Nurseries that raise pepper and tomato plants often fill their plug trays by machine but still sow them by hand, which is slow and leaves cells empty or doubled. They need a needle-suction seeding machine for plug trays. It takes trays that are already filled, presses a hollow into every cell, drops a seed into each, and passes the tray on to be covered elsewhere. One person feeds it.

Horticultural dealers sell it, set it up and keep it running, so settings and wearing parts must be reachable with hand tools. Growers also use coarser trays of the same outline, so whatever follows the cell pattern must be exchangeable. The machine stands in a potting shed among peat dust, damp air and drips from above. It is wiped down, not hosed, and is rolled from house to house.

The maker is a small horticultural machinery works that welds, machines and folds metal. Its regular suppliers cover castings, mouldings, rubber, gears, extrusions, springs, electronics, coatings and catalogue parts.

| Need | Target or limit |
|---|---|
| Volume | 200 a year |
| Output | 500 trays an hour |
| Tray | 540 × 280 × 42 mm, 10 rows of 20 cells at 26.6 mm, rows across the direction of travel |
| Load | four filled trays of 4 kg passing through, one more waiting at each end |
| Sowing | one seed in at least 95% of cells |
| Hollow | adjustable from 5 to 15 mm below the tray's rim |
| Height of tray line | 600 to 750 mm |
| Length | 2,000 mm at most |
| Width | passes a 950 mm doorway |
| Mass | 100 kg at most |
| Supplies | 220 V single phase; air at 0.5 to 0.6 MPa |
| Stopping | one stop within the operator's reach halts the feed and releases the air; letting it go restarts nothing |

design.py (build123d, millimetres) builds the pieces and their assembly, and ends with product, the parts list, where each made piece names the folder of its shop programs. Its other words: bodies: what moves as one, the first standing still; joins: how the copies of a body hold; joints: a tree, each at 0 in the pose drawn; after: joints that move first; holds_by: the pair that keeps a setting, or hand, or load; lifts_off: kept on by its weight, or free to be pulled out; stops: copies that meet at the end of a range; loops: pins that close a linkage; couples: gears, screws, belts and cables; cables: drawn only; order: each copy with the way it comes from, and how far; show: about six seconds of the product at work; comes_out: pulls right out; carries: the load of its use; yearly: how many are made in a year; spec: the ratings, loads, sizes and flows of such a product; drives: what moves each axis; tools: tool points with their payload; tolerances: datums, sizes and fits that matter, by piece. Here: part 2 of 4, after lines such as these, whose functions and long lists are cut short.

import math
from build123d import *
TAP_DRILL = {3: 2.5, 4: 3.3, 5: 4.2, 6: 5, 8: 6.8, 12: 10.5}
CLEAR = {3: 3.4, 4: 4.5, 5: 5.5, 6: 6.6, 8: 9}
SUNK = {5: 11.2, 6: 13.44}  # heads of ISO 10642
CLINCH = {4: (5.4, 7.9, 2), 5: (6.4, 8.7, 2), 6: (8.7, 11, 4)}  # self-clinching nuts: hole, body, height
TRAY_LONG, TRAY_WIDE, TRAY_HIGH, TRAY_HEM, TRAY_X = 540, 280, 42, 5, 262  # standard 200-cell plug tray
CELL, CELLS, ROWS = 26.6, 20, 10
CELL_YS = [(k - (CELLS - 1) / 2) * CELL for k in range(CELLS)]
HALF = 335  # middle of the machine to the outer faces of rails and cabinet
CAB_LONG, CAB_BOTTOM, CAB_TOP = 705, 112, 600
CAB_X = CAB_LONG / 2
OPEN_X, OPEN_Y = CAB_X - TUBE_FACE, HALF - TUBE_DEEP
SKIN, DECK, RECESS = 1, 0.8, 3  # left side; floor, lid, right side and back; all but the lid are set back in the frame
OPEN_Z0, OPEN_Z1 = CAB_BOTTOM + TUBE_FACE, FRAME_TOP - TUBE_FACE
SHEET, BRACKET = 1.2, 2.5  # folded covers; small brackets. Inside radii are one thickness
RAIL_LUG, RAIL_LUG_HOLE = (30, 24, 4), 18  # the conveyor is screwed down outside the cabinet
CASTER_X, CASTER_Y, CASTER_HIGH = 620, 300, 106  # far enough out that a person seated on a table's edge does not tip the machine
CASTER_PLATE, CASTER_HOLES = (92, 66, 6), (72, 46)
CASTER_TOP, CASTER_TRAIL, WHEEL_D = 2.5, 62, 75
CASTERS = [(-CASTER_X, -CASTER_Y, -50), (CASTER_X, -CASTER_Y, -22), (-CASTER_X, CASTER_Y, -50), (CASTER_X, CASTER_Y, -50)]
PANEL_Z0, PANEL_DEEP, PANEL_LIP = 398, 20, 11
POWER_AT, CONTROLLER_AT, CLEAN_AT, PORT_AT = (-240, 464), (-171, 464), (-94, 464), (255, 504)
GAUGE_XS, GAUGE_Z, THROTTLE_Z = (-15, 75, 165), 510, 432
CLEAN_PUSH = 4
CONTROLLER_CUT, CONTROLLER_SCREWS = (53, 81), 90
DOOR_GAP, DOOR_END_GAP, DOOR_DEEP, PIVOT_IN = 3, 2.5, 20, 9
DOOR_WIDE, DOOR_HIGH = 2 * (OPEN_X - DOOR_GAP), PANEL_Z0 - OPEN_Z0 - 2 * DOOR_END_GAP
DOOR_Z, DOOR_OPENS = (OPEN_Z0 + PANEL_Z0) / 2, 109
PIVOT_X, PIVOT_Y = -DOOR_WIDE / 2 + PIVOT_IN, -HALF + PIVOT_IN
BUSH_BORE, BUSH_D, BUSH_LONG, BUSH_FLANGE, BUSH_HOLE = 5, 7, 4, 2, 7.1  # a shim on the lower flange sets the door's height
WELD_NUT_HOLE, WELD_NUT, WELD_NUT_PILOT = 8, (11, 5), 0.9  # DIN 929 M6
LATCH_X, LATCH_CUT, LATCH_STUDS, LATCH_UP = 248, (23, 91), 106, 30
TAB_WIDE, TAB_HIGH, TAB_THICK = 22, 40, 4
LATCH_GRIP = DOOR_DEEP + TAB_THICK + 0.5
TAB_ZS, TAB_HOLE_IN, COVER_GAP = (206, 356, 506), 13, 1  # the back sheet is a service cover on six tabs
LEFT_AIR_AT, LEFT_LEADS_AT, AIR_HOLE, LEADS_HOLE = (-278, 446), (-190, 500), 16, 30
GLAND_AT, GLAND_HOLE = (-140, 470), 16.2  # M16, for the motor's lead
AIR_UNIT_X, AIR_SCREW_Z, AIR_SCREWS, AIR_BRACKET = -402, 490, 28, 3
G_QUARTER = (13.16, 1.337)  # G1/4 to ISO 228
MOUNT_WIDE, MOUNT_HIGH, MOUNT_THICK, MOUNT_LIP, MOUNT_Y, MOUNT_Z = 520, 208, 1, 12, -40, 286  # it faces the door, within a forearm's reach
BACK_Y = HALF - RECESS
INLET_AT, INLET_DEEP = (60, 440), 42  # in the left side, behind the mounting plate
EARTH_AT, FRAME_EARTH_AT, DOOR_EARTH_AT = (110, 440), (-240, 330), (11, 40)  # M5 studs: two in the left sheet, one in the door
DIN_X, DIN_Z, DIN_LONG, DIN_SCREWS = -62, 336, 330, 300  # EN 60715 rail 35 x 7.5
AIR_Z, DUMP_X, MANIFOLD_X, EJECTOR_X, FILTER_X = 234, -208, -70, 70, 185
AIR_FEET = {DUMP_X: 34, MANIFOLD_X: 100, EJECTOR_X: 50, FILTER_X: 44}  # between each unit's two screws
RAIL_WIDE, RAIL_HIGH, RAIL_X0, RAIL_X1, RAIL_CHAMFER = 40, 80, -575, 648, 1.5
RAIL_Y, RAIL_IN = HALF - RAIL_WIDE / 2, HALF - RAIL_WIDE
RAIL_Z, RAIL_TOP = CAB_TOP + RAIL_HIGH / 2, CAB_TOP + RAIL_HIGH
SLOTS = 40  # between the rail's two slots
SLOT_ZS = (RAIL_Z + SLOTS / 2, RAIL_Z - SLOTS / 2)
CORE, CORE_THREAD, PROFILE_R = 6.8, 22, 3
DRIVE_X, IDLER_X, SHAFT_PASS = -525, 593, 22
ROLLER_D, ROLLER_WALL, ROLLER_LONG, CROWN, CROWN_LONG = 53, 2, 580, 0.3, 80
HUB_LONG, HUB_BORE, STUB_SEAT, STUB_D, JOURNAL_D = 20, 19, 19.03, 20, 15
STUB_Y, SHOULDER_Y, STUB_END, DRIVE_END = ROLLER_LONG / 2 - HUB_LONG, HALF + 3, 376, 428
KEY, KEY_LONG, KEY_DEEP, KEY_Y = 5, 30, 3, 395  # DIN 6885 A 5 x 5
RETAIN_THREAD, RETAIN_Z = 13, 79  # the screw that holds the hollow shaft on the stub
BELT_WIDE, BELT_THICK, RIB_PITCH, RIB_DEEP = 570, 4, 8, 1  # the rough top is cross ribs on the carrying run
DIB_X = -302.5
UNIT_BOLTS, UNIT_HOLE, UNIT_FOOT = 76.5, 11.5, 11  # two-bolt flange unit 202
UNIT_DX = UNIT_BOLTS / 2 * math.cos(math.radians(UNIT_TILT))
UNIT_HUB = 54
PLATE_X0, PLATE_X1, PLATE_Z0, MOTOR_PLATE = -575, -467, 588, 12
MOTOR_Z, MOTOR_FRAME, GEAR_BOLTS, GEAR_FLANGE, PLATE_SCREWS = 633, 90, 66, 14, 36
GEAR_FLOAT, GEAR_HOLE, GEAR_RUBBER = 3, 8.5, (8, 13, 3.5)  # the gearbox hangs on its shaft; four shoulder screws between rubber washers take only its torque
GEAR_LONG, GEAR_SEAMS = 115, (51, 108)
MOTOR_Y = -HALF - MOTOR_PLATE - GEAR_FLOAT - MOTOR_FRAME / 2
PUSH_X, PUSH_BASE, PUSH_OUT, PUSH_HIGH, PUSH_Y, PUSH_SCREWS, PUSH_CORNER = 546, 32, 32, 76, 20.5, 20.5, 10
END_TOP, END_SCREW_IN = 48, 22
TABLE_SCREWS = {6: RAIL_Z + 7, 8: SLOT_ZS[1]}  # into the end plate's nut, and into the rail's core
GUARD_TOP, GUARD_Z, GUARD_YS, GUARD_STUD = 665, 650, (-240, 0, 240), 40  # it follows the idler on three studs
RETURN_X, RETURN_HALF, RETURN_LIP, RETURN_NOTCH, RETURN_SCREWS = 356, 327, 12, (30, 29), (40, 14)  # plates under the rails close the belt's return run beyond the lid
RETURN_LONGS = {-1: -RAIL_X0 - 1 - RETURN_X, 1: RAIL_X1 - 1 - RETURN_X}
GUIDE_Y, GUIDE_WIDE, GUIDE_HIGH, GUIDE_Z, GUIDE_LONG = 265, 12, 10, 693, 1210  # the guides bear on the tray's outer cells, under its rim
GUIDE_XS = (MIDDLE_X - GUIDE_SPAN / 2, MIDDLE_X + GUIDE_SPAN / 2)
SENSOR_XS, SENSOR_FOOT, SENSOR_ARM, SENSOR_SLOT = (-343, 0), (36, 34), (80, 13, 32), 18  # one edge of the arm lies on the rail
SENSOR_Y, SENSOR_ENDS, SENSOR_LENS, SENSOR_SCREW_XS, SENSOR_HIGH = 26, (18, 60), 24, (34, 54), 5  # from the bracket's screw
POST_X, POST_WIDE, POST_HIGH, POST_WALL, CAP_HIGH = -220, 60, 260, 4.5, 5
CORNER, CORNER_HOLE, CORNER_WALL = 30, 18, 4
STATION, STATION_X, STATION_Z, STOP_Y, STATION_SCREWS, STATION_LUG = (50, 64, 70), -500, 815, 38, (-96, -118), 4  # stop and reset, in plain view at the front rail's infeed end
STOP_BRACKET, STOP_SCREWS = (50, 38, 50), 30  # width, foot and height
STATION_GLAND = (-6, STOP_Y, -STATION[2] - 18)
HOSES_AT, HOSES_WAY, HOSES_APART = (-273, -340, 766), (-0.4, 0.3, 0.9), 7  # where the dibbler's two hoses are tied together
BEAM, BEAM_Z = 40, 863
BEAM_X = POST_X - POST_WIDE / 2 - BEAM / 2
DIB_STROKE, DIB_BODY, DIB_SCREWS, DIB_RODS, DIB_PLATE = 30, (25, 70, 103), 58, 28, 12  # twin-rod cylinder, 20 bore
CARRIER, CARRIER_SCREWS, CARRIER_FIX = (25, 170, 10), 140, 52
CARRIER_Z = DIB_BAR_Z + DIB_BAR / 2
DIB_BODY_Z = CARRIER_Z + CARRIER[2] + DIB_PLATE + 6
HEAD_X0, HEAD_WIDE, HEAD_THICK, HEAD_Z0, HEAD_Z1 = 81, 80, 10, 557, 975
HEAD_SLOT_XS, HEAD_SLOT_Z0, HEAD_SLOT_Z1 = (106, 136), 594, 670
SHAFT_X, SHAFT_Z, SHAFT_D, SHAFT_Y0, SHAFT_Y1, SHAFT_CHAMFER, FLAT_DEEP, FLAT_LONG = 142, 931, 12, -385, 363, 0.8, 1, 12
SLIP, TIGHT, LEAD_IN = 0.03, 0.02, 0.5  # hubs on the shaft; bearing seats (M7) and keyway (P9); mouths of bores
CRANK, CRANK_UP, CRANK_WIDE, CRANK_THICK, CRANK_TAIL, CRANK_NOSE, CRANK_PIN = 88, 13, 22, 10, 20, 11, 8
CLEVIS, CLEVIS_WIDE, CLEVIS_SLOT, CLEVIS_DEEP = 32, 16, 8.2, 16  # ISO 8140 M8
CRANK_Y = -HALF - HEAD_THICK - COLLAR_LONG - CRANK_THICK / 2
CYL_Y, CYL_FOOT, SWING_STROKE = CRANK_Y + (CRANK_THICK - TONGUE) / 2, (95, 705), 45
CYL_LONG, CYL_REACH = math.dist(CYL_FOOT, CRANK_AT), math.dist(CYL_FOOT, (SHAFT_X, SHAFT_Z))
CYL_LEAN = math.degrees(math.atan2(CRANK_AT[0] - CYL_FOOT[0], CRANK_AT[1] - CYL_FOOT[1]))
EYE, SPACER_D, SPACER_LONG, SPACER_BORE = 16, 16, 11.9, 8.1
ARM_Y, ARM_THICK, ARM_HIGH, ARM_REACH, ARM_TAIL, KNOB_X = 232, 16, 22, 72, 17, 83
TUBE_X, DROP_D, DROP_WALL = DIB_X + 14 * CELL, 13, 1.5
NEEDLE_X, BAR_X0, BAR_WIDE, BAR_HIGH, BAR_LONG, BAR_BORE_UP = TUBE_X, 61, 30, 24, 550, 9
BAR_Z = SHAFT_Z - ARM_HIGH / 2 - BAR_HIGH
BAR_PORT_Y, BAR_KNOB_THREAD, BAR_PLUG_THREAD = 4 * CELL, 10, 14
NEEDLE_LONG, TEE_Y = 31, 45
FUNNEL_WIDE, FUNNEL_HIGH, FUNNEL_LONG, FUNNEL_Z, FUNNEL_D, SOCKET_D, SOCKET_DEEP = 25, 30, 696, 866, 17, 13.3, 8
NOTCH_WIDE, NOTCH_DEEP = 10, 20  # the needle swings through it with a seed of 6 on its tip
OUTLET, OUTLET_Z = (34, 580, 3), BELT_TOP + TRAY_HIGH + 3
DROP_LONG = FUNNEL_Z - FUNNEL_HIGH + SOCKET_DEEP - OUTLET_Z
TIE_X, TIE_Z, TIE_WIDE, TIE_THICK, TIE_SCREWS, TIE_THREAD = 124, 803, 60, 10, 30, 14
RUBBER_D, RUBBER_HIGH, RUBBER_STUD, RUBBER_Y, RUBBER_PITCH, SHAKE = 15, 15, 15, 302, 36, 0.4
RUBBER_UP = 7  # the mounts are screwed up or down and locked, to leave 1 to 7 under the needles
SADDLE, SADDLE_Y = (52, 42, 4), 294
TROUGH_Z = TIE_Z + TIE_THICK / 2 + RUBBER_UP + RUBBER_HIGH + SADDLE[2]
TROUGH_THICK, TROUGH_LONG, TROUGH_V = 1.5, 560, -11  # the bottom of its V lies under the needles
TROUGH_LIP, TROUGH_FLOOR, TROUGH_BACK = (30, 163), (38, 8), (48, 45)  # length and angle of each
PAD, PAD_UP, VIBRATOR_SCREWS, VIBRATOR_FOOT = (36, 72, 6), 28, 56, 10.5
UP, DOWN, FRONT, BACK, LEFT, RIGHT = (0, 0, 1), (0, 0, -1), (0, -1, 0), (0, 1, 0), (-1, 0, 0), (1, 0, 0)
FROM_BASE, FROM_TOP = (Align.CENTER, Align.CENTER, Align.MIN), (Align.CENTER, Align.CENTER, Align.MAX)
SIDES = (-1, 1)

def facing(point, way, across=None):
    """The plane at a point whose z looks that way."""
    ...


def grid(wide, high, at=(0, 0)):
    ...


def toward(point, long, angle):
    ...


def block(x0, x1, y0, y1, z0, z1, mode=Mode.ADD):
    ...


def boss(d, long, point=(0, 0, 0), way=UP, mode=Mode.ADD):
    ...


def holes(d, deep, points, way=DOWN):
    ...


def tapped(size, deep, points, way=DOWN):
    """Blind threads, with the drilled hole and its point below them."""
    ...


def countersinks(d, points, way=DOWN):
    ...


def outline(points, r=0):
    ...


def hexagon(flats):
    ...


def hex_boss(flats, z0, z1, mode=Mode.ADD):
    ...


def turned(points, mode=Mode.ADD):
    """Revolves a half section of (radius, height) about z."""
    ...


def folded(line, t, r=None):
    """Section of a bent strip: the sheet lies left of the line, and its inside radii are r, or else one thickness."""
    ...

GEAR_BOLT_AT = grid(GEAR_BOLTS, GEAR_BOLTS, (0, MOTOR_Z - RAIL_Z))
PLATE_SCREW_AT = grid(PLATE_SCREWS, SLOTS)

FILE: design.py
def bar_section():
    with BuildSketch() as sketch:
        with Locations((BAR_X0 - NEEDLE_X + BAR_WIDE / 2, BAR_HIGH / 2)):
            RectangleRounded(BAR_WIDE, BAR_HIGH, 1.5)
        with Locations((0, BAR_BORE_UP)):
            Circle(TAP_DRILL[12] / 2, mode=Mode.SUBTRACT)
    return sketch.sketch


BAR_SIDE = BAR_X0 + BAR_WIDE - NEEDLE_X


def make_vacuum_bar():
    """Origin on the underside, in the line of the needles."""
    with BuildPart() as bar:
        extrude(Plane.XZ * bar_section(), BAR_LONG / 2, both=True)
        holes(5, BAR_BORE_UP, [(0, y, 0) for y in CELL_YS], UP)
        holes(5, BAR_SIDE, [(0, s * BAR_PORT_Y, BAR_BORE_UP) for s in SIDES], RIGHT)
        tapped(6, BAR_KNOB_THREAD, [(KNOB_X - NEEDLE_X, s * ARM_Y, BAR_HIGH) for s in SIDES])
        for s in SIDES:
            holes(12, BAR_PLUG_THREAD, [(0, s * BAR_LONG / 2, BAR_BORE_UP)], (0, -s, 0))
    return bar.part


FUNNEL_SIDE = HEAD_X0 - TUBE_X


def make_funnel_bar():
    """Origin on the top face, in the line of the tubes."""
    with BuildPart() as bar:
        block(FUNNEL_SIDE - FUNNEL_WIDE, FUNNEL_SIDE, -FUNNEL_LONG / 2, FUNNEL_LONG / 2, -FUNNEL_HIGH, 0)
        holes(DROP_D - 2 * DROP_WALL, FUNNEL_HIGH, [(0, y, 0) for y in CELL_YS])
        countersinks(FUNNEL_D, [(0, y, 0) for y in CELL_YS])
        holes(SOCKET_D, SOCKET_DEEP, [(0, y, -FUNNEL_HIGH) for y in CELL_YS], UP)
        with Locations(*[(FUNNEL_SIDE / 2, y, 0) for y in CELL_YS]):
            Box(FUNNEL_SIDE, NOTCH_WIDE, NOTCH_DEEP, align=FROM_TOP, mode=Mode.SUBTRACT)
        holes(CLEAR[5], FUNNEL_WIDE, [(FUNNEL_SIDE, s * (HALF + HEAD_THICK / 2), -FUNNEL_HIGH / 2) for s in SIDES], LEFT)
    return bar.part


def make_drop_tube():
    with BuildPart() as tube:
        boss(DROP_D, DROP_LONG)
        holes(DROP_D - 2 * DROP_WALL, DROP_LONG, [(0, 0)], UP)
    return tube.part


def make_outlet_strip():
    with BuildPart() as strip:
        with BuildSketch():
            RectangleRounded(*OUTLET[:2], 2)
        extrude(amount=OUTLET[2])
        holes(DROP_D + 0.3, OUTLET[2], [(0, y) for y in CELL_YS], UP)
    return strip.part


RUBBER_AT = grid(RUBBER_PITCH, 2 * RUBBER_Y)


def make_tie_bar():
    """Ties the head plates together and carries the trough."""
    with BuildPart() as bar:
        Box(TIE_WIDE, 2 * HALF, TIE_THICK)
        holes(4, TIE_THICK, [(*p, TIE_THICK / 2) for p in RUBBER_AT])
        for s in SIDES:
            tapped(5, TIE_THREAD, [(i * TIE_SCREWS / 2, s * HALF, 0) for i in SIDES], (0, -s, 0))
    return bar.part


TROUGH_KNEE = toward((TROUGH_V, 0), *TROUGH_FLOOR)
TROUGH_LINE = [toward((TROUGH_V, 0), *TROUGH_LIP), (TROUGH_V, 0), TROUGH_KNEE, toward(TROUGH_KNEE, *TROUGH_BACK)]


def make_seed_trough():
    with BuildPart() as trough:
        extrude(Plane.XZ * folded(TROUGH_LINE, TROUGH_THICK), TROUGH_LONG / 2, both=True)
    return trough.part


def make_trough_end():
    """Shuts the trough, and stands on the saddle."""
    (lip_x, lip_z), (back_x, back_z) = TROUGH_LINE[0], TROUGH_LINE[-1]
    with BuildPart() as end:
        extrude(outline([(lip_x, 0), (TROUGH_KNEE[0], 0), (back_x, back_z - TROUGH_KNEE[1]), (back_x, back_z + 3), (0, back_z - 18), (lip_x, lip_z + 3)]), TROUGH_THICK, dir=UP)
    return end.part


def make_trough_saddle():
    with BuildPart() as saddle:
        with BuildSketch():
            RectangleRounded(*SADDLE[:2], 4)
        extrude(amount=SADDLE[2])
        holes(CLEAR[4], SADDLE[2], [(s * RUBBER_PITCH / 2, RUBBER_Y - SADDLE_Y) for s in SIDES], UP)
    return saddle.part


def make_vibrator_pad():
    with BuildPart() as pad:
        with BuildSketch():
            RectangleRounded(*PAD[:2], 4)
        extrude(amount=PAD[2])
        holes(5, PAD[2], [(0, s * VIBRATOR_SCREWS / 2) for s in SIDES], UP)
    return pad.part


# ================================================================ standard parts
def shank(d, long):
    tip = min(0.12 * d, 0.6)
    turned([(0, 0), (d / 2, 0), (d / 2, tip - long), (d / 2 - tip, -long), (0, -long)])


def make_cap_screw(d, long):
    """ISO 4762"""
    head, key = {3: (5.5, 2.5), 4: (7, 3), 5: (8.5, 4), 6: (10, 5), 8: (13, 6)}[d]
    with BuildPart() as screw:
        shank(d, long)
        turned([(0, 0), (head / 2, 0), (head / 2, 0.9 * d), (head / 2 - 0.09 * d, d), (0, d)])
        hex_boss(key, 0.45 * d, d, Mode.SUBTRACT)
    return screw.part


def make_button_screw(d, long):
    """ISO 7380"""
    head, key = {3: (5.7, 2), 4: (7.6, 2.5), 5: (9.5, 3), 6: (10.5, 4), 8: (14, 5)}[d]
    r, high = head / 2, 0.55 * d
    with BuildPart() as screw:
        shank(d, long)
        turned([(0, 0), (r, 0), (r, 0.15 * high), (0.9 * r, 0.4 * high), (0.4 * r, high), (0, high)])
        hex_boss(key, 0.4 * high, high, Mode.SUBTRACT)
    return screw.part


def make_sunk_screw(d, long):
    """ISO 10642"""
    with BuildPart() as screw:
        shank(d, long)
        turned([(0, 0), (SUNK[d] / 2, 0), (d / 2, -0.62 * d), (0, -0.62 * d)])
        hex_boss(d - 2, -0.44 * d, 0, Mode.SUBTRACT)
    return screw.part


def make_hex_bolt(d, long):
    """ISO 4017"""
    flats, high = {5: (8, 3.5), 6: (10, 4), 8: (13, 5.3)}[d]
    with BuildPart() as bolt:
        shank(d, long)
        hex_boss(flats, 0, high)
    return bolt.part


def make_set_screw(d, long):
    """ISO 4026"""
    with BuildPart() as screw:
        shank(d, long)
        hex_boss(d / 2, -0.52 * d, 0, Mode.SUBTRACT)
    return screw.part


def make_nut(d, thin=None):
    """ISO 4032, and thin nuts."""
    flats, high = {4: (7, 3.2), 5: (8, 4.7), 6: (10, 5.2), 10: (16, 5), 12: (18, 6), 16: (22, 5), 22: (27, 6), 40: (46, 6)}[d]
    with BuildPart() as nut:
        hex_boss(flats, 0, thin or high)
        holes(d, high, [(0, 0)], UP)
    return nut.part


def make_knurled_nut():
    """DIN 466 M4"""
    with BuildPart() as nut:
        turned([(2, 0), (4, 0), (4, 5.2), (8, 5.2), (8, 9.2), (2, 9.2)])
    return nut.part


def make_threaded_rod(d, long):
    with BuildPart() as rod:
        shank(d, long)
    return rod.part


def make_clinch_nut(d):
    hole, body, high = CLINCH[d]
    with BuildPart() as nut:
        boss(body, high)
        boss(hole, 0.9, way=DOWN)
        holes(d, high + 0.9, [(0, 0, high)])
    return nut.part


def make_port_plug():
    """Its washer seals on the port's face."""
    with BuildPart() as plug:
        shank(5, 4)
        boss(7.8, 0.5)
        hex_boss(8, 0.5, 4)
    return plug.part


def make_flange_screw():
    """ISO 7380-2 M6 x 8"""
    with BuildPart() as screw:
        shank(6, 8)
        turned([(0, 0), (6.8, 0), (6.8, 1.2), (5, 1.2), (2.5, 3.3), (0, 3.3)])
        hex_boss(4, 1.2, 3.3, Mode.SUBTRACT)
    return screw.part


def make_ring(bore, outside, high):
    """Washers, bearing rings and standoffs."""
    with BuildPart() as ring:
        boss(outside, high)
        holes(bore, high, [(0, 0)], UP)
    return ring.part


def make_weld_nut():
    with BuildPart() as nut:
        hex_boss(WELD_NUT[0], 0, WELD_NUT[1])
        boss(WELD_NUT_HOLE - 0.1, WELD_NUT_PILOT, way=DOWN)
        holes(6, WELD_NUT[1] + WELD_NUT_PILOT, [(0, 0, WELD_NUT[1])])
    return nut.part


def make_earth_stud():
    with BuildPart() as stud:
        turned([(0, 0), (2.5, 0), (2.5, 15.4), (1.9, 16), (0, 16)])
    return stud.part


def make_ring_lug():
    with BuildPart() as lug:
        boss(10, 0.8)
        block(-2.5, 2.5, -18, 0, 0, 0.8)
        boss(5, 9, (0, -9, 2.5), FRONT)
        holes(5.3, 0.8, [(0, 0)], UP)
    return lug.part


def make_slot_nut(d, half=9.5, lip=2.5, deep=9):
    """Origin on the profile's face, x along the slot."""
    with BuildPart() as nut:
        extrude(Plane.YZ * outline([(-half, -lip), (-half, 2.5 - deep), (2.5 - half, -deep), (half - 2.5, -deep), (half, 2.5 - deep), (half, -lip)]), 8, both=True)
        holes(d, deep, [(0, 0)])
    return nut.part


def make_star_knob(stud):
    with BuildPart() as knob:
        shank(6, stud)
        turned([(0, 0), (8, 0), (9, 13), (17, 14), (18, 16), (18, 21), (15, 24), (0, 24)])
        with PolarLocations(20, 7), Locations((0, 0, 12)):
            Cylinder(5.5, 12, align=FROM_BASE, mode=Mode.SUBTRACT)
    return knob.part


def make_grommet(hole, bore):
    r = hole / 2
    with BuildPart() as grommet:
        turned([(bore / 2, -2), (r + 2, -2), (r + 2, 0), (r, 0), (r, SKIN), (r + 1.5, SKIN), (r, SKIN + 2), (bore / 2, SKIN + 2)])
    return grommet.part


def make_cable_gland():
    with BuildPart() as gland:
        turned([(0, -8), (8, -8), (8, 0), (7.6, 0), (7.6, 5.5), (10.6, 5.5), (10.6, 19), (7.6, 25), (0, 25)])
        hex_boss(19, 0, 3.5)
        holes(9, 33, [(0, 0, 25)])
    return gland.part


def make_door_bush():
    with BuildPart() as bush:
        turned([(BUSH_BORE / 2, -BUSH_LONG), (BUSH_D / 2, -BUSH_LONG), (BUSH_D / 2, 0), (5, 0), (5, BUSH_FLANGE), (BUSH_BORE / 2, BUSH_FLANGE)])
    return bush.part


def make_key():
    with BuildPart() as key:
        with BuildSketch():
            SlotOverall(KEY_LONG, KEY)
        extrude(amount=KEY)
    return key.part


def make_shoulder_screw(long):
    """ISO 7379, shoulder 8"""
    with BuildPart() as screw:
        turned([(0, -9.5), (2.5, -9.5), (3, -9), (3, 0), (3.99, 0), (3.99, long), (6.5, long), (6.5, long + 5), (6, long + 5.5), (0, long + 5.5)])
        hex_boss(4, long + 2, long + 5.5, Mode.SUBTRACT)
    return screw.part


def make_clevis_pin():
    """ISO 2341 with a groove for a DIN 6799 clip."""
    z = -CLEVIS_WIDE - 0.2
    with BuildPart() as pin:
        turned([(0, 3), (6, 3), (7, 2), (7, 0), (4, 0), (4, z), (3, z), (3, z - 0.75), (4, z - 0.75), (4, z - 2.3), (3.5, z - 2.8), (0, z - 2.8)])
    return pin.part


def make_e_clip():
    with BuildPart() as clip:
        boss(12, 0.7)
        holes(6, 0.7, [(0, 0)], UP)
        block(0, 6, -2.6, 2.6, 0, 0.7, Mode.SUBTRACT)
    return clip.part


def make_cable_tie():
    """Round two hoses that run along z."""
    with BuildPart() as tie:
        with BuildSketch():
            SlotCenterToCenter(HOSES_APART, 8)
            with Locations((HOSES_APART / 2 + 5, 0)):
                Rectangle(4, 4)
            SlotCenterToCenter(HOSES_APART, 6, mode=Mode.SUBTRACT)
        extrude(amount=1.8, both=True)
    return tie.part


# ================================================================ bought units: casters, latch, belt drive
def make_caster_top():
    """Origin on the floor under the swivel; the levelling foot is screwed up."""
    z = CASTER_HIGH - CASTER_TOP
    with BuildPart() as top:
        with BuildSketch(Plane.XY.offset(z)):
            RectangleRounded(*CASTER_PLATE[:2], 8)
        extrude(amount=CASTER_TOP)
        turned([(0, 96), (24, 96), (27, 99), (27, z), (0, z)])
        turned([(0, 20), (22, 20), (22, 25), (10, 34), (6, 34), (6, 96), (0, 96)])
        holes(8.5, CASTER_TOP, [(*p, CASTER_HIGH) for p in grid(*CASTER_HOLES)])
    return top.part


def make_caster_fork():
    axle = (CASTER_TRAIL, WHEEL_D / 2)
    cheek = [(-24, 96), (-24, 72), (axle[0] - 8, axle[1] - 13), (axle[0] + 11, axle[1] - 8), (axle[0] + 6, 86), (32, 91), (24, 96)]
    with BuildPart() as fork:
        extrude(Plane.XZ * outline(cheek, 5), 20, both=True)
        extrude(Plane.XZ * outline([(-21, 0), (80, 0), (80, 81), (31, 88), (23, 93), (-21, 93)]), 17, both=True, mode=Mode.SUBTRACT)
        holes(12.2, 5, [(0, 0, 96)])
        boss(8, 40, (axle[0], 20, axle[1]), FRONT)
        for s in SIDES:
            extrude(facing((axle[0], s * 20, axle[1]), (0, s, 0)) * hexagon(13), 5)
    return fork.part


def make_caster_wheel():
    r = WHEEL_D / 2
    with BuildPart() as wheel:
        turned([(4.05, -16.8), (11, -16.8), (11, -9), (r - 11, -9), (r - 9, -14), (r - 4, -14), (r, -8), (r, 8), (r - 4, 14), (r - 9, 14), (r - 11, 9), (11, 9), (11, 16.8), (4.05, 16.8)])
    return wheel.part


def make_latch_body():
    with BuildPart() as body:
        with BuildSketch():
            RectangleRounded(30, 120, 2)
        extrude(amount=4)
        chamfer(body.edges().group_by(Axis.Z)[-1], 1)
        block(-11, 11, -45, 45, -17, 0)
        with BuildSketch(Plane.XY.offset(4)):
            RectangleRounded(20, 98, 7)
            RectangleRounded(17, 95, 6, mode=Mode.SUBTRACT)
            with Locations((0, -36)):
                Circle(6)
                Circle(5, mode=Mode.SUBTRACT)
        extrude(amount=-2, mode=Mode.SUBTRACT)
        holes(12, 21, [(0, LATCH_UP, 4)])
        for s in SIDES:
            boss(4, 9, (0, s * LATCH_STUDS / 2, 0), DOWN)
    return body.part


def make_latch_spindle():
    with BuildPart() as spindle:
        turned([(0, 4), (5.95, 4), (5.95, -17.1), (8, -17.1), (8, -LATCH_GRIP), (0, -LATCH_GRIP)])
        block(-3.95, 3.95, -3.95, 3.95, -LATCH_GRIP - 2.8, -LATCH_GRIP)
        holes(5, 10, [(0, 0, -LATCH_GRIP - 2.8)], UP)
    return spindle.part


def make_latch_cam():
    with BuildPart() as cam:
        with BuildSketch():
            with Locations((14, 0)):
                SlotOverall(48, 20)
            Rectangle(8, 8, mode=Mode.SUBTRACT)
        extrude(amount=3)
    return cam.part


def make_belt():
    """About the drive roller's axis."""
    span, r = IDLER_X - DRIVE_X, ROLLER_D / 2 + BELT_THICK
    ribs = [(x + dx, r - dz) for x in range(RIB_PITCH, span, RIB_PITCH) for dx, dz in ((-1.5, 0), (0, RIB_DEEP), (1.5, 0))]
    with BuildPart() as belt:
        with BuildSketch(Plane.XZ):
            with BuildLine():
                Polyline((0, r), *ribs, (span, r))
                ThreePointArc((span, r), (span + r, 0), (span, -r))
                Line((span, -r), (0, -r))
                ThreePointArc((0, -r), (-r, 0), (0, r))
            make_face()
            with Locations((span / 2, 0)):
                SlotCenterToCenter(span, ROLLER_D, mode=Mode.SUBTRACT)
        extrude(amount=BELT_WIDE / 2, both=True)
    return belt.part


def make_flange_housing():
    with BuildPart() as housing:
        with BuildSketch():
            Circle(UNIT_HUB / 2 + 1)
            with GridLocations(UNIT_BOLTS, 0, 2, 1):
                Circle(10)
            a = math.acos((UNIT_HUB / 2 - 9) / (UNIT_BOLTS / 2))
            rim = [((UNIT_BOLTS / 2 + 10 * math.cos(a)), 10 * math.sin(a)), ((UNIT_HUB / 2 + 1) * math.cos(a), (UNIT_HUB / 2 + 1) * math.sin(a))]
            upper = rim + [(-u, v) for u, v in rim[::-1]]
            Polygon(*upper, *[(u, -v) for u, v in upper[::-1]], align=None)
        extrude(amount=UNIT_FOOT)
        turned([(0, 0), (UNIT_HUB / 2, 0), (UNIT_HUB / 2, 23), (UNIT_HUB / 2 - 2, 25), (20, 25), (20, 22), (0, 22)])
        holes(25.1, 25, [(0, 0)], UP)
        holes(UNIT_HOLE, UNIT_FOOT, [(s * UNIT_BOLTS / 2, 0) for s in SIDES], UP)
    return housing.part


def make_flange_insert():
    with BuildPart() as ring:
        turned([(JOURNAL_D / 2, 11), (12.5, 11), (12.5, 22.1), (19, 22.1), (19, 24), (12.5, 26), (12.5, 35), (JOURNAL_D / 2, 35)])
        holes(5, 13, [(0, 0, 30.5)], BACK)
    return ring.part


def make_gearbox():
    """About the output's axis, z = 0 on its flange."""
    r, y = MOTOR_FRAME / 2, MOTOR_Z - RAIL_Z
    with BuildPart() as case:
        block(-r, GEAR_LONG, y - r, y + r, 0, MOTOR_FRAME)
        fillet(case.edges().filter_by(Axis.X), 4)
        with BuildSketch(Plane.XY.offset(GEAR_FLANGE)):
            with Locations((0, y)), GridLocations(GEAR_BOLTS + 8, GEAR_BOLTS + 8, 2, 2):
                RectangleRounded(25, 25, 8)
        extrude(amount=MOTOR_FRAME, mode=Mode.SUBTRACT)
        with BuildSketch(*[Plane.YZ.offset(x) for x in GEAR_SEAMS]):
            with Locations((y, r)):
                Rectangle(MOTOR_FRAME, MOTOR_FRAME)
                RectangleRounded(MOTOR_FRAME - 2, MOTOR_FRAME - 2, 3, mode=Mode.SUBTRACT)
        extrude(amount=1, mode=Mode.SUBTRACT)
        holes(GEAR_HOLE, GEAR_FLANGE, GEAR_BOLT_AT, UP)
        holes(28, MOTOR_FRAME, [(0, 0)], UP)
        holes(3, 8, [(s * 24, 0, MOTOR_FRAME) for s in SIDES])
    return case.part


def make_output_shaft():
    with BuildPart() as shaft:
        turned([(JOURNAL_D / 2, 0), (10, 0), (10, 1), (13.95, 1), (13.95, MOTOR_FRAME - 1), (11, MOTOR_FRAME - 1), (11, RETAIN_Z), (JOURNAL_D / 2, RETAIN_Z)])
        block(-KEY / 2, KEY / 2, 0, JOURNAL_D / 2 + 2.3, 0, RETAIN_Z, Mode.SUBTRACT)
    return shaft.part


def make_output_cap():
    with BuildPart() as cap:
        turned([(0, 6), (15, 6), (15, 0), (31, 0), (31, 6), (29, 8), (0, 8)])
        holes(CLEAR[3], 8, [(s * 24, 0) for s in SIDES], UP)
    return cap.part


def motor_section(size, corner):
    with BuildSketch() as sketch:
        Rectangle(size, size)
        chamfer(sketch.vertices(), corner)
        fillet(sketch.vertices(), 10)
    return sketch.sketch


def make_motor():
    """Along z from the gearbox's flange."""
    with BuildPart() as motor:
        extrude(motor_section(84, 16), 103, dir=UP)
        with PolarLocations(42, 4), GridLocations(0, 6, 1, 7), Locations((0, 0, 8)):
            Box(4, 2, 95, align=FROM_BASE, mode=Mode.SUBTRACT)
        with BuildSketch():
            RectangleRounded(MOTOR_FRAME, MOTOR_FRAME, 6)
        extrude(amount=8)
        for p in grid(75, 75):
            boss(9, 6, (*p, 8))
            extrude(Pos(*p, 11) * hexagon(5), 3, dir=UP, mode=Mode.SUBTRACT)
    return motor.part


def make_fan_cover():
    with BuildPart() as cover:
        extrude(motor_section(88, 14), 47, dir=UP)
        fillet(cover.edges().group_by(Axis.Z)[-1], 4)
        with BuildSketch(Plane.XY.offset(47)):
            with GridLocations(0, 7, 1, 8):
                SlotOverall(52, 4)
        extrude(amount=-4, mode=Mode.SUBTRACT)
        with PolarLocations(44, 4), Locations(Location((0, 0, 7), (0, 90, 0))):
            Cone(3.5, 2.5, 2, align=FROM_BASE)
            with Locations((0, 0, 1)):
                Box(3.6, 0.8, 1, align=FROM_BASE, mode=Mode.SUBTRACT)
                Box(0.8, 3.6, 1, align=FROM_BASE, mode=Mode.SUBTRACT)
    return cover.part


def make_tray():
    """A thermoformed sheet: its two skins are put together face by face."""
    cells = [((i - (ROWS - 1) / 2) * CELL, y) for i in range(ROWS) for y in CELL_YS]
    ring = lambda wide, long, z, at=(0, 0): [(at[0] + i * wide / 2, at[1] + j * long / 2, z) for i, j in ((-1, -1), (1, -1), (1, 1), (-1, 1))]
    band = lambda a, b: [Face(Wire.make_polygon([a[k - 1], a[k], b[k], b[k - 1]])) for k in range(4)]
    faces, hems = [], []
    for skin in (0, 0.8):
        top, mouths = TRAY_HIGH - skin, []
        for cell in cells:
            mouth, floor = ring(CELL - 2.6 + 2 * skin, CELL - 2.6 + 2 * skin, top, cell), ring(12 + 2 * skin, 12 + 2 * skin, 0.8 - skin, cell)
            faces += [*band(mouth, floor), Face(Wire.make_polygon(floor))]
            mouths.append(Wire.make_polygon(mouth))
        rim, hem = (ring(TRAY_WIDE - 2 * skin, TRAY_LONG - 2 * skin, z) for z in (top, TRAY_HIGH - TRAY_HEM))
        faces += [Face(Wire.make_polygon(rim), mouths), *band(rim, hem)]
        hems.append(hem)
    return Solid(Shell(faces + band(*hems))).fix()


def make_tray_sensor():
    with BuildPart() as sensor:
        block(*SENSOR_ENDS, -4.5, 5.5, 0, SENSOR_HIGH)
        boss(3.5, 1, (SENSOR_LENS, 5.5, SENSOR_HIGH / 2), BACK)
        holes(3.2, SENSOR_HIGH, [(x, 0) for x in SENSOR_SCREW_XS], UP)
    return sensor.part


# ================================================================ bought units: dibbler and head
def make_post_cap():
    with BuildPart() as cap:
        with BuildSketch():
            RectangleRounded(POST_WIDE, RAIL_WIDE, PROFILE_R)
        extrude(amount=CAP_HIGH)
        fillet(cap.edges().group_by(Axis.Z)[-1], 1.5)
        boss(CORE + 0.04, 10, way=DOWN)
    return cap.part


def make_corner_bracket():
    with BuildPart() as bracket:
        extrude(Plane.XZ * outline([(0, 0), (CORNER, 0), (CORNER, CORNER_WALL), (CORNER_WALL, CORNER), (0, CORNER)]), 14, both=True)
        block(CORNER_WALL, CORNER, -11, 11, CORNER_WALL, CORNER, Mode.SUBTRACT)
        holes(CLEAR[6], CORNER_WALL, [(CORNER_HOLE, 0, 0)], UP)
        holes(CLEAR[6], CORNER_WALL, [(0, 0, CORNER_HOLE)], RIGHT)
    return bracket.part


def make_stop_station():
    """Its back lies on the stop bracket at y = 0, its top at z = 0."""
    wide, deep, high = STATION
    with BuildPart() as case:
        block(-wide / 2, wide / 2, 0, deep, -high, 0)
        fillet(case.edges().filter_by(Axis.Z).group_by(Axis.Y)[-1], 6)
        block(-12, 12, 0, STATION_LUG, STATION_SCREWS[1] - 9, -high)
        boss(16, 18, STATION_GLAND)
        holes(CLEAR[6], STATION_LUG, [(0, 0, z) for z in STATION_SCREWS], BACK)
    return case.part


def make_stop_button():
    with BuildPart() as button:
        turned([(0, 0), (15, 0), (15, 9), (10, 9), (10, 17), (20, 18), (20, 25), (14, 30), (0, 31)])
    return button.part


def make_reset_button():
    with BuildPart() as button:
        turned([(0, 0), (14, 0), (14, 8), (11, 8), (11, 6), (0, 6)])
    return button.part


DIB_PORT_ZS, DIB_PISTON = (28, 84), (52, 14)


def make_dibbler_body():
    with BuildPart() as body:
        Box(*DIB_BODY, align=FROM_BASE)
        chamfer(body.edges().filter_by(Axis.Z), 1.5)
        holes(10.1, DIB_PISTON[0], [(0, s * DIB_RODS / 2) for s in SIDES], UP)
        holes(20, DIB_STROKE + DIB_PISTON[1], [(0, s * DIB_RODS / 2, DIB_PISTON[0] - DIB_STROKE) for s in SIDES], UP)
        holes(6, 4, [(0, s * DIB_RODS / 2, DIB_BODY[2]) for s in SIDES])
        holes(2, DIB_BODY[2], [(0, s * DIB_RODS / 2, DIB_PISTON[0]) for s in SIDES], UP)
        holes(CLEAR[6], DIB_BODY[0], [(-DIB_BODY[0] / 2, s * DIB_SCREWS / 2, BEAM_Z - DIB_BODY_Z) for s in SIDES], RIGHT)
        for s in SIDES:
            holes(5, 6, [(0, s * DIB_BODY[1] / 2, z) for z in DIB_PORT_ZS], (0, -s, 0))
    return body.part


def make_dibbler_rods():
    z = CARRIER_Z + CARRIER[2] - DIB_BODY_Z
    with BuildPart() as rods:
        block(-12, 12, -34, 34, z, z + DIB_PLATE)
        for s in SIDES:
            boss(10, DIB_PISTON[0] - z, (0, s * DIB_RODS / 2, z))
            boss(19.9, DIB_PISTON[1], (0, s * DIB_RODS / 2, DIB_PISTON[0]))
        holes(5, DIB_PLATE, [(0, s * CARRIER_FIX / 2, z) for s in SIDES], UP)
    return rods.part


def make_dibbler_switch():
    """Sees the piston at the top of its stroke"""
    with BuildPart() as switch:
        block(-3, 3, -DIB_BODY[1] / 2 - 4, -DIB_BODY[1] / 2, DIB_PISTON[0] - 8, DIB_PISTON[0] + DIB_PISTON[1])
    return switch.part


FLOW_HOSE = (0, 19, 10)


def make_flow_control():
    """Screws in along -z; the hose leaves along +y."""
    with BuildPart() as valve:
        shank(5, 4)
        turned([(0, 0), (4, 0), (4, 3), (5.5, 3), (5.5, 16), (4, 16), (4, 20), (2, 20), (2, 23), (4.5, 23), (4.5, 28), (0, 28)])
        boss(10.5, FLOW_HOSE[1], (0, 0, FLOW_HOSE[2]), BACK)
    return valve.part


CYL_PORT_ZS, CYL_PISTON, ROD_THREAD = (22, 131), (95, 25), 14


def make_swing_barrel():
    """Along z from the eye."""
    with BuildPart() as barrel:
        turned([(0, 12), (12.5, 12), (13.5, 13), (13.5, 30), (10.8, 30), (10.8, 122), (13.5, 122), (13.5, 140), (11, 140), (11, 156), (0, 156)])
        hex_boss(28, 141, 148)
        boss(22, EYE, (0, EYE / 2, 0), FRONT)
        block(-11, 11, -EYE / 2, EYE / 2, 0, 12)
        holes(8.05, EYE, [(0, -EYE / 2, 0)], BACK)
        holes(20, SWING_STROKE + CYL_PISTON[1], [(0, 0, CYL_PISTON[0] - SWING_STROKE)], UP)
        holes(8.1, 60, [(0, 0, CYL_PISTON[0] + 5)], UP)
        holes(5, 6, [(13.5, 0, z) for z in CYL_PORT_ZS], LEFT)
    return barrel.part


def make_swing_rod():
    with BuildPart() as rod:
        boss(19.9, CYL_PISTON[1], (0, 0, CYL_PISTON[0]))
        boss(8, CYL_LONG - CLEVIS + ROD_THREAD - CYL_PISTON[0], (0, 0, CYL_PISTON[0]))
        hex_boss(12, CYL_LONG - CLEVIS - 4, CYL_LONG - CLEVIS)
    return rod.part


def make_clevis():
    """About its pin."""
    half = CLEVIS_WIDE / 2
    with BuildPart() as clevis:
        block(-half, half, -half, half, 12 - CLEVIS, 10)
        fillet(clevis.edges().filter_by(Axis.Y).group_by(Axis.Z)[-1], 6)
        boss(14, 12, (0, 0, -CLEVIS))
        block(-half, half, -CLEVIS_SLOT / 2, CLEVIS_SLOT / 2, -CLEVIS_DEEP, 10, Mode.SUBTRACT)
        holes(CRANK_PIN + SLIP, CLEVIS_WIDE, [(0, -half, 0)], BACK)
        holes(8, CLEVIS - CLEVIS_DEEP, [(0, 0, -CLEVIS)], UP)
    return clevis.part


def make_reed_switch():
    with BuildPart() as switch:
        boss(23, 8, (0, 0, 90))
        block(-4, 4, -19, -10, 82, 108)
        holes(21.6, 30, [(0, 0, 80)], UP)
    return switch.part


def make_needle_adapter():
    """M5 to a male Luer taper, ISO 80369-7."""
    with BuildPart() as adapter:
        turned([(0, 4), (2.5, 4), (2.5, 0), (2.15, 0), (2.15, -3.5), (1.95, -10), (0, -10)])
        hex_boss(8, -3, 0)
        holes(1.8, 14, [(0, 0, 4)])
    return adapter.part


def make_needle_hub():
    with BuildPart() as hub:
        turned([(2.15, -3.5), (3.8, -3.5), (3.8, -5), (3.2, -5), (2.9, -14), (1.5, -21), (0.4, -21), (0.4, -15), (1.95, -12), (1.95, -10)])
    return hub.part


def make_needle():
    with BuildPart() as needle:
        turned([(0.25, -15), (0.4, -15), (0.4, -NEEDLE_LONG), (0.25, -NEEDLE_LONG)])
    return needle.part


def make_bar_plug():
    """DIN 908 M12 x 1.5 on its sealing ring."""
    with BuildPart() as plug:
        shank(12, 10.5)
        boss(16, 1.5)
        boss(17, 3, (0, 0, 1.5))
        hex_boss(6, -2.5, 4.5, Mode.SUBTRACT)
    return plug.part


def make_bar_elbow():
    with BuildPart() as elbow:
        shank(5, 4)
        boss(9, 14)
        boss(10.5, 17, (0, 0, 9), BACK)
        holes(2.5, 13, [(0, 0, -4)], UP)
        holes(2.5, 17, [(0, 0, 9)], BACK)
    return elbow.part


TEE_UP = SHAFT_D / 2 + 9


def make_vacuum_tee():
    """About the shaft, on which its clip sits."""
    with BuildPart() as tee:
        boss(SHAFT_D + 4, 10, (0, -5, 0), BACK)
        boss(13, 40, (0, -20, TEE_UP), BACK)
        boss(14, 21, (0, 0, TEE_UP), RIGHT)
        block(-3, 3, -5, 5, 0, TEE_UP)
        holes(SHAFT_D, 10, [(0, -5, 0)], BACK)
        block(-SHAFT_D / 2 + 0.4, SHAFT_D / 2 - 0.4, -5, 5, -SHAFT_D, 0, Mode.SUBTRACT)
    return tee.part


def make_rubber_mount():
    with BuildPart() as mount:
        shank(4, RUBBER_STUD)
        boss(RUBBER_D, RUBBER_HIGH - 1)
    return mount.part


def make_mount_stud():
    with BuildPart() as stud:
        boss(RUBBER_D, 1, (0, 0, RUBBER_HIGH - 1))
        boss(4, RUBBER_STUD, (0, 0, RUBBER_HIGH))
    return stud.part


def make_vibrator():
    """Stands on z = 0; its air port looks along -y."""
    with BuildPart() as housing:
        block(-14, 14, -35, 35, 0, VIBRATOR_FOOT)
        block(-14, 14, -19, 19, 0, 21)
        boss(38, 28, (-14, 0, 21), RIGHT)
        boss(10, 6, (0, -16, 26), FRONT)
        holes(28, 28, [(-14, 0, 21)], RIGHT)
        holes(6, VIBRATOR_FOOT, [(0, s * VIBRATOR_SCREWS / 2) for s in SIDES], UP)
    return housing.part


def make_vibrator_rotor():
    with BuildPart() as rotor:
        boss(27.9, 26, (-13, 0, 21), RIGHT)
        holes(9, 20, [(13, 0, 28)], LEFT)
    return rotor.part


# ================================================================ bought units: panel, air unit and back plate; z = 0 on the sheet that carries them
def make_gauge_case():
    with BuildPart() as case:
        turned([(0, -20), (5, -20), (5, 0), (20, 0), (20, 16), (21.5, 16), (21.5, 21), (20, 23), (18, 23), (18, 19), (0, 19)])
    return case.part


def make_gauge_dial():
    with BuildPart() as dial:
        boss(36, 1, (0, 0, 19))
        with Locations((0, 0, 20)), PolarLocations(14.5, 11, -45, 297):
            Box(4, 0.6, 0.3, align=FROM_TOP, mode=Mode.SUBTRACT)
    return dial.part


def make_gauge_pointer():
    with BuildPart() as pointer:
        extrude(Plane.XY.offset(20) * outline([(-12, -7.5), (6, 2), (4.5, 4.5)]), 0.6, dir=UP)
        boss(4, 1.2, (0, 0, 20))
    return pointer.part


VALVE_PORTS, VALVE_BACK = [(-6, -5), (6, -5), (0, 6)], SHEET + 34  # inlet, outlet, gauge


def valve_body(ports):
    block(-12, 12, -12, 12, 10 - VALVE_BACK, -SHEET)
    for port in ports:
        boss(10, 10, (*port, -VALVE_BACK))


def make_throttle():
    with BuildPart() as valve:
        valve_body(VALVE_PORTS)
        turned([(0, -SHEET), (6, -SHEET), (6, 9), (4, 9), (4, 13), (5.2, 13), (5.2, 16), (2.5, 16), (2.5, 21), (5.5, 21), (5.5, 29), (4.5, 30), (0, 30)])
    return valve.part


def make_cleaning_valve():
    with BuildPart() as valve:
        valve_body(VALVE_PORTS[:2])
        turned([(0, -SHEET), (6, -SHEET), (6, 14), (3.05, 14), (3.05, 4 - CLEAN_PUSH), (0, 4 - CLEAN_PUSH)])
    return valve.part


def make_cleaning_stem():
    with BuildPart() as stem:
        boss(6, 27, (0, 0, 4))
    return stem.part


def make_cleaning_knob():
    with BuildPart() as knob:
        turned([(3, 22), (7, 22), (8, 32), (13, 34), (13, 39), (9, 42), (0, 42), (0, 33), (3, 33)])
    return knob.part

def make_power_switch():
    with BuildPart() as switch:
        turned([(0, -42), (9.5, -42), (9.5, -16), (11, -16), (11, 0), (14.5, 0), (14.5, 7), (12, 9), (11, 9), (11, 12), (0, 13)])
    return switch.part


def make_speed_controller():
    with BuildPart() as case:
        with BuildSketch():
            RectangleRounded(60, 100, 3)
        extrude(amount=7)
        block(-26, 26, -40, 40, -100, 0)
        boss(17, 12, (14, -26, 7))
        boss(4, 1.5, (-19, -21, 7))
        block(-23, 23, -14, 34, 6, 7, Mode.SUBTRACT)
        holes(CLEAR[4], 7, [(0, s * CONTROLLER_SCREWS / 2) for s in SIDES], UP)
    return case.part


def make_controller_keys():
    """Display and key mat."""
    with BuildPart() as keys:
        block(-23, 23, 19, 34, 6, 8)
        block(-1, 1, -10, 19, 6, 6.5)
        for y, count, wide, high in ((11, 4, 9, 7), (-7, 3, 12, 9)):
            block(-20, 20, y - 1, y + 1, 6, 6.5)
            with Locations((0, y, 6)), GridLocations(48 / count, 0, count, 1):
                Box(wide, high, 3, align=FROM_BASE)
    return keys.part


def make_hose_port():
    with BuildPart() as port:
        turned([(13, -12), (20, -12), (20, 0), (27, 0), (27, 7), (23, 12), (15, 12), (13, 10)])
    return port.part


def make_mains_inlet():
    """Round and sealed; a boot covers its terminals."""
    with BuildPart() as inlet:
        turned([(0, -INLET_DEEP), (8, -INLET_DEEP), (10, -28), (10, -14), (11, -14), (11, 0), (15, 0), (15, 4), (12, 4), (12, 16), (9, 16), (9, 2), (0, 2)])
        with Locations((0, 0, 2)), PolarLocations(4.5, 3):
            Cylinder(1.2, 10, align=FROM_BASE)
    return inlet.part


def make_regulator_body():
    """Filter-regulator about its ports, which lie along x."""
    with BuildPart() as body:
        block(-21, 21, -20, 20, -22, 20)
        chamfer(body.edges().filter_by(Axis.Z), 3)
        boss(28, 3, (0, 0, 20))
        boss(14, 16, (21, 0, 0), RIGHT)
        holes(G_QUARTER[0], 11, [(-21, 0, 0)], RIGHT)
    return body.part


def make_regulator_face():
    with BuildPart() as face:
        block(-18, 18, -26, -20, -21, 19)
        holes(24, 2, [(0, -26, 0)], BACK)
    return face.part


def make_regulator_dial():
    with BuildPart() as dial:
        boss(24, 2.5, (0, -24, 0), FRONT)
        block(-1, 9, -26.5, -26, -0.5, 0.5, Mode.SUBTRACT)
    return dial.part


def make_regulator_bowl():
    with BuildPart() as bowl:
        turned([(0, -140), (4, -140), (4, -128), (11, -126), (16, -116), (17, -42), (19, -42), (19, -22), (15, -22), (14, -114), (0, -122)])
    return bowl.part


def make_regulator_knob():
    """With the bracket that hangs the unit on the cabinet."""
    wall, z = -CAB_X + RECESS - AIR_UNIT_X, AIR_SCREW_Z - LEFT_AIR_AT[1]
    with BuildPart() as knob:
        turned([(0, 23), (19, 23), (19, 31), (13, 31), (13, 36), (16, 36), (15, 66), (13, 68), (0, 68)])
        extrude(Plane.XZ * folded([(-22, 23), (wall, 23), (wall, z + 10)], AIR_BRACKET), 21, both=True)
        holes(CLEAR[5], AIR_BRACKET, [(wall, s * AIR_SCREWS / 2, z) for s in SIDES], LEFT)
    return knob.part


def make_slide_valve():
    with BuildPart() as valve:
        shank(G_QUARTER[0], 9)
        hex_boss(19, 0, 14)
        turned([(0, 14), (11, 14), (14, 18), (12, 32), (14, 46), (11, 50), (8, 50), (8, 64), (6.5, 64), (6.5, 72), (5, 73), (5, 76), (6.5, 77), (5.5, 79), (5.5, 84), (3.5, 84), (3.5, 64), (0, 64)])
    return valve.part


def make_air_coupler():
    with BuildPart() as coupler:
        turned([(5, -50), (11, -50), (12, -48), (12, -32), (10, -30), (10, -18), (7, -18), (7, 0), (4, 0), (4, -16), (0, -16), (0, -36), (5, -36)])
        hex_boss(19, -28, -19)
    return coupler.part


def make_din_rail():
    with BuildPart() as rail:
        extrude(Plane.YZ * outline([(-17.5, 6.5), (-13.5, 6.5), (-13.5, 0), (13.5, 0), (13.5, 6.5), (17.5, 6.5), (17.5, 7.5), (12.5, 7.5), (12.5, 1), (-12.5, 1), (-12.5, 7.5), (-17.5, 7.5)]), DIN_LONG / 2, both=True)
        holes(CLEAR[4], 1, [(s * DIN_SCREWS / 2, 0) for s in SIDES], UP)
    return rail.part


DEVICES = {"breaker": (36, 82, 52, 72), "terminals": (50, 48, 36, 44), "supply": (40, 90, 92, 104), "relay": (45, 76, 72, 98), "plc": (90, 90, 56, 78)}  # wide, high, to the terminals, deep


def make_din_device(kind):
    """A case with a row of terminals above and below its front, and a clip behind."""
    wide, high, shoulder, deep = DEVICES[kind]
    with BuildPart() as case:
        block(-wide / 2, wide / 2, -high / 2, high / 2, 3, shoulder)
        block(-wide / 2, wide / 2, -high / 4, high / 4, shoulder, deep)
        block(-wide / 2, wide / 2, -17.5, 17.5, 6.5, 7.5, Mode.SUBTRACT)
        block(-wide / 2, wide / 2, -16.8, 16.8, 3, 6.5, Mode.SUBTRACT)
        with Locations((0, 0, shoulder)), GridLocations(6, 0.75 * high, wide // 6 - 1, 2):
            Cylinder(1.8, 1, align=FROM_TOP, mode=Mode.SUBTRACT)
        if kind == "breaker":
            block(-14, 14, 0, 6, deep, deep + 8)
    return case.part


def foot(x, high):
    block(-AIR_FEET[x] / 2 - 6, AIR_FEET[x] / 2 + 6, -high / 2, high / 2, 0, 5)
    holes(CLEAR[4], 5, [(s * AIR_FEET[x] / 2, 0) for s in SIDES], UP)


VALVE_XS, VALVE_OUTLETS = (-30, -10, 10, 30), (-24, -8)
SPARE_OUTLET = (VALVE_XS[3], VALVE_OUTLETS[1], 67)


def make_valve_manifold():
    with BuildPart() as manifold:
        foot(MANIFOLD_X, 58)
        block(-42, 42, -29, 29, 5, 24)
        for x in VALVE_XS:
            block(x - 9, x + 9, -42, 14, 24, 51)
            block(x - 8.5, x + 8.5, 14, 44, 26, 62)
            for y in VALVE_OUTLETS:
                boss(12, 16, (x, y, 51))
        holes(6, 12, [SPARE_OUTLET])
        boss(12, 12, (-42, 18, 15), LEFT)
        for y in (-18, 18):
            boss(12, 20, (42, y, 15), RIGHT)
    return manifold.part


def make_blanking_plug():
    """Shuts the second outlet of the vibrator's valve."""
    with BuildPart() as plug:
        shank(6, 12)
        boss(8, 10)
    return plug.part


def make_dump_valve():
    with BuildPart() as valve:
        foot(DUMP_X, 40)
        block(-11, 11, -34, 14, 5, 35)
        block(-10, 10, 14, 44, 7, 50)
        block(11, 23, -34, -14, 5, 40)  # pressure switch
        boss(14, 12, (-11, -22, 20), LEFT)  # second outlet, for the blow gun
        for y in (-24, -6):
            boss(14, 16, (0, y, 35))
    return valve.part


def make_ejector():
    with BuildPart() as ejector:
        foot(EJECTOR_X, 20)
        block(-18, 18, -10, 10, 5, 30)
        for x in (-9, 9):
            boss(12, 16, (x, 0, 30))
        boss(16, 36, (0, -10, 18), FRONT)
    return ejector.part


def make_vacuum_filter():
    with BuildPart() as unit:
        foot(FILTER_X, 30)
        block(-16, 16, -16, 16, 5, 36)
        boss(28, 30, (0, -16, 20), FRONT)
        for x, y in grid(15, 15):
            boss(13, 14, (x, y, 36))
    return unit.part


# ================================================================ places
def on(point, way=UP, across=None):
    return Location(facing(point, way, across))


def on_front(x, z, back=0):
    return on((x, back - HALF, z), FRONT)


def behind_front(x, z):
    return on((x, SHEET - HALF, z), BACK)


def on_rail(side, x, z, out=0):
    """On a rail's outer face, y up."""
    return on((x, side * (HALF + out), z), (0, side, 0), (-side, 0, 0))


def on_top(side, x, up=0):
    return on((x, side * RAIL_Y, RAIL_TOP + up))


def on_mount(x, z, out=0):
    return on((x, MOUNT_Y - out, z), FRONT)


def lifted(places, by):
    return [place * Pos(0, 0, by) for place in places]


def half_turn(side):
    return Rot(0, 0, 90 - 90 * side)


def spot(place, *point):
    return tuple((place * Pos(*point)).position)


ROLLER_ENDS = [(x, s) for x in (DRIVE_X, IDLER_X) for s in SIDES]
ROLLER_END_AT = [on((x, s * STUB_Y, RAIL_Z), (0, s, 0)) for x, s in ROLLER_ENDS]
UNIT_AT = [on_rail(s, x, RAIL_Z) for x, s in ROLLER_ENDS[1:]]
UNIT_BOLT_AT = [place * Pos(s * UNIT_DX, s * SLOTS / 2) for place in UNIT_AT for s in SIDES]
MOTOR_PLATE_AT, GEARBOX_AT = on_front(DRIVE_X, RAIL_Z), on_front(DRIVE_X, RAIL_Z, -MOTOR_PLATE - GEAR_FLOAT)
GEAR_FIX = [MOTOR_PLATE_AT * Pos(*p, MOTOR_PLATE) for p in GEAR_BOLT_AT]
MOTOR_AT = on((DRIVE_X + GEAR_LONG, MOTOR_Y, MOTOR_Z), RIGHT)
PLATE_FIX = [MOTOR_PLATE_AT * Pos(*p) for p in PLATE_SCREW_AT]
PUSH_FIX = [on_rail(s, PUSH_X - PUSH_SCREWS, z) for s in SIDES for z in SLOT_ZS]
HEAD_FIX = [on_rail(s, x, z) for s in SIDES for x in HEAD_SLOT_XS for z in SLOT_ZS]
BASE_FIX = [on((x, y, CAB_TOP), DOWN) for x, y in grid(CAB_LONG + 2 * RAIL_LUG_HOLE, 2 * RAIL_Y)]
RETURN_FIX = [on((s * (RETURN_X + u), y, CAB_TOP), DOWN) for s in SIDES for u in (RETURN_SCREWS[0], RETURN_LONGS[s] - RETURN_SCREWS[1]) for y in (-RAIL_Y, RAIL_Y)]
RAIL_ENDS = [Pos(x, s * RAIL_Y, RAIL_TOP) * half_turn(way) for x, way in ((RAIL_X0, -1), (RAIL_X1, 1)) for s in SIDES]
END_FIX = [end * Pos(-END_SCREW_IN, 0, 0) for end in RAIL_ENDS]
TABLE_FIX = {size: [end * on((BRACKET + SHEET, 0, z - RAIL_TOP), RIGHT) for end in RAIL_ENDS] for size, z in TABLE_SCREWS.items()}
GUIDE_FIX = [on_top(s, x) for s in SIDES for x in GUIDE_XS]
GUIDE_AT = [Pos(x, s * (GUIDE_Y + GUIDE_WIDE), RAIL_TOP) * half_turn(-s) for s in SIDES for x in GUIDE_XS]
SENSOR_FIX = [on_top(-1, x) for x in SENSOR_XS]
SENSOR_AT = [place * Pos(0, SENSOR_Y, BRACKET) for place in SENSOR_FIX]
CORNER_AT = [on_top(s, POST_X + way * POST_WIDE / 2) * half_turn(way) for s in SIDES for way in SIDES]
CORNER_FIX = [corner * Pos(CORNER_HOLE, 0, 0) for corner in CORNER_AT]
POST_FIX = [corner * on((0, 0, CORNER_HOLE), RIGHT, UP) for corner in CORNER_AT]
BEAM_FIX = [on((POST_X - POST_WIDE / 2, s * RAIL_Y, BEAM_Z), LEFT, UP) for s in SIDES]
STOP_FIX = [on_top(-1, STATION_X + s * STOP_SCREWS / 2) for s in SIDES]
STATION_AT = Pos(STATION_X, -HALF, STATION_Z) * half_turn(-1)
STATION_FIX = [STATION_AT * on((0, 0, z), BACK, UP) for z in STATION_SCREWS]
DIB_FIX = [on((BEAM_X - BEAM / 2, s * DIB_SCREWS / 2, BEAM_Z), LEFT) for s in SIDES]
CARRIER_FIX_AT = [on((DIB_X, s * CARRIER_SCREWS / 2, CARRIER_Z), UP, BACK) for s in SIDES]
RAIL_NUTS = PLATE_FIX + PUSH_FIX + HEAD_FIX + BASE_FIX + END_FIX + GUIDE_FIX + SENSOR_FIX + CORNER_FIX + RETURN_FIX + STOP_FIX
DIB_AT = Pos(DIB_X, 0, DIB_BODY_Z)
DIB_FLOWS = [DIB_AT * on((0, DIB_BODY[1] / 2, z), BACK, LEFT) * Rot(0, 0, turn) for z, turn in zip(DIB_PORT_ZS, (-45, 0))]
CYL_AT = Pos(CYL_FOOT[0], CYL_Y, CYL_FOOT[1]) * Rot(0, CYL_LEAN, 0)
CYL_FLOWS = [CYL_AT * on((13.5, 0, z), RIGHT, FRONT) for z in CYL_PORT_ZS]
CRANK_PLACE = on((SHAFT_X, CRANK_Y + CRANK_THICK / 2, SHAFT_Z), FRONT) * Rot(0, 0, -CRANK_UP)
COLLAR_AT = [on((SHAFT_X, s * (HALF + HEAD_THICK), SHAFT_Z), (0, s, 0)) for s in SIDES]
NEEDLE_AT = [Pos(NEEDLE_X, y, BAR_Z) for y in CELL_YS]
ELBOW_AT = [on((BAR_X0 + BAR_WIDE, s * BAR_PORT_Y, BAR_Z + BAR_BORE_UP), RIGHT) for s in SIDES]
RUBBER_PLACES = [Pos(TIE_X + x, y, TIE_Z + TIE_THICK / 2 + RUBBER_UP) for x, y in RUBBER_AT]
PAD_X, PAD_Z = toward(TROUGH_KNEE, PAD_UP, TROUGH_BACK[1])
PAD_AT = on((TIE_X + PAD_X, 0, TROUGH_Z + PAD_Z), (1, 0, -1), (-1, 0, -1))
VIBRATOR_AT = PAD_AT * Pos(0, 0, PAD[2])
CASTER_AT = [Pos(x, y, 0) * Rot(0, 0, turn) for x, y, turn in CASTERS]
PIVOT_AT = [on((PIVOT_X, PIVOT_Y, z), way) for z, way in ((OPEN_Z0, UP), (PANEL_Z0, DOWN))]
LATCH_Z = DOOR_Z + LATCH_UP
TAB_AT = [on((s * OPEN_X, BACK_Y - DECK, z), FRONT, (s, 0, 0)) for s in SIDES for z in TAB_ZS] + [on_front(OPEN_X, LATCH_Z, DOOR_DEEP + TAB_THICK)]
GAUGE_AT, THROTTLE_AT = [on_front(x, GAUGE_Z) for x in GAUGE_XS], [on_front(x, THROTTLE_Z) for x in GAUGE_XS]
SIDE_X = CAB_X - RECESS
AIR_UNIT_AT = Pos(AIR_UNIT_X, *LEFT_AIR_AT)
INLET_PLACE = on((-SIDE_X, *INLET_AT), LEFT)
EARTH_STUDS = [on((-SIDE_X, *EARTH_AT), RIGHT), on((-SIDE_X, *FRAME_EARTH_AT), RIGHT), on((-DOOR_WIDE / 2, DOOR_EARTH_AT[0] - HALF, DOOR_Z + DOOR_EARTH_AT[1]), RIGHT)]
EARTH_SEATS = [place * Pos(0, 0, t) for place, t in zip(EARTH_STUDS, (SKIN, SKIN, SHEET))]
GLAND_PLACE = on((-SIDE_X, *GLAND_AT), LEFT)
AIR_UNIT_FIX = [on((SKIN - SIDE_X, LEFT_AIR_AT[0] + s * AIR_SCREWS / 2, AIR_SCREW_Z), RIGHT) for s in SIDES]
GUARD_FIX = [on((RAIL_X1 + BRACKET, y, GUARD_Z), RIGHT) for y in GUARD_YS]
COUPLER_AT = (-156, -362, 702)
CONTROLLER_FIX = [(CONTROLLER_AT[0], CONTROLLER_AT[1] + s * CONTROLLER_SCREWS / 2) for s in SIDES]
HOSE_TIE_AT = on(HOSES_AT, HOSES_WAY, (HOSES_WAY[2], 0, -HOSES_WAY[0]))
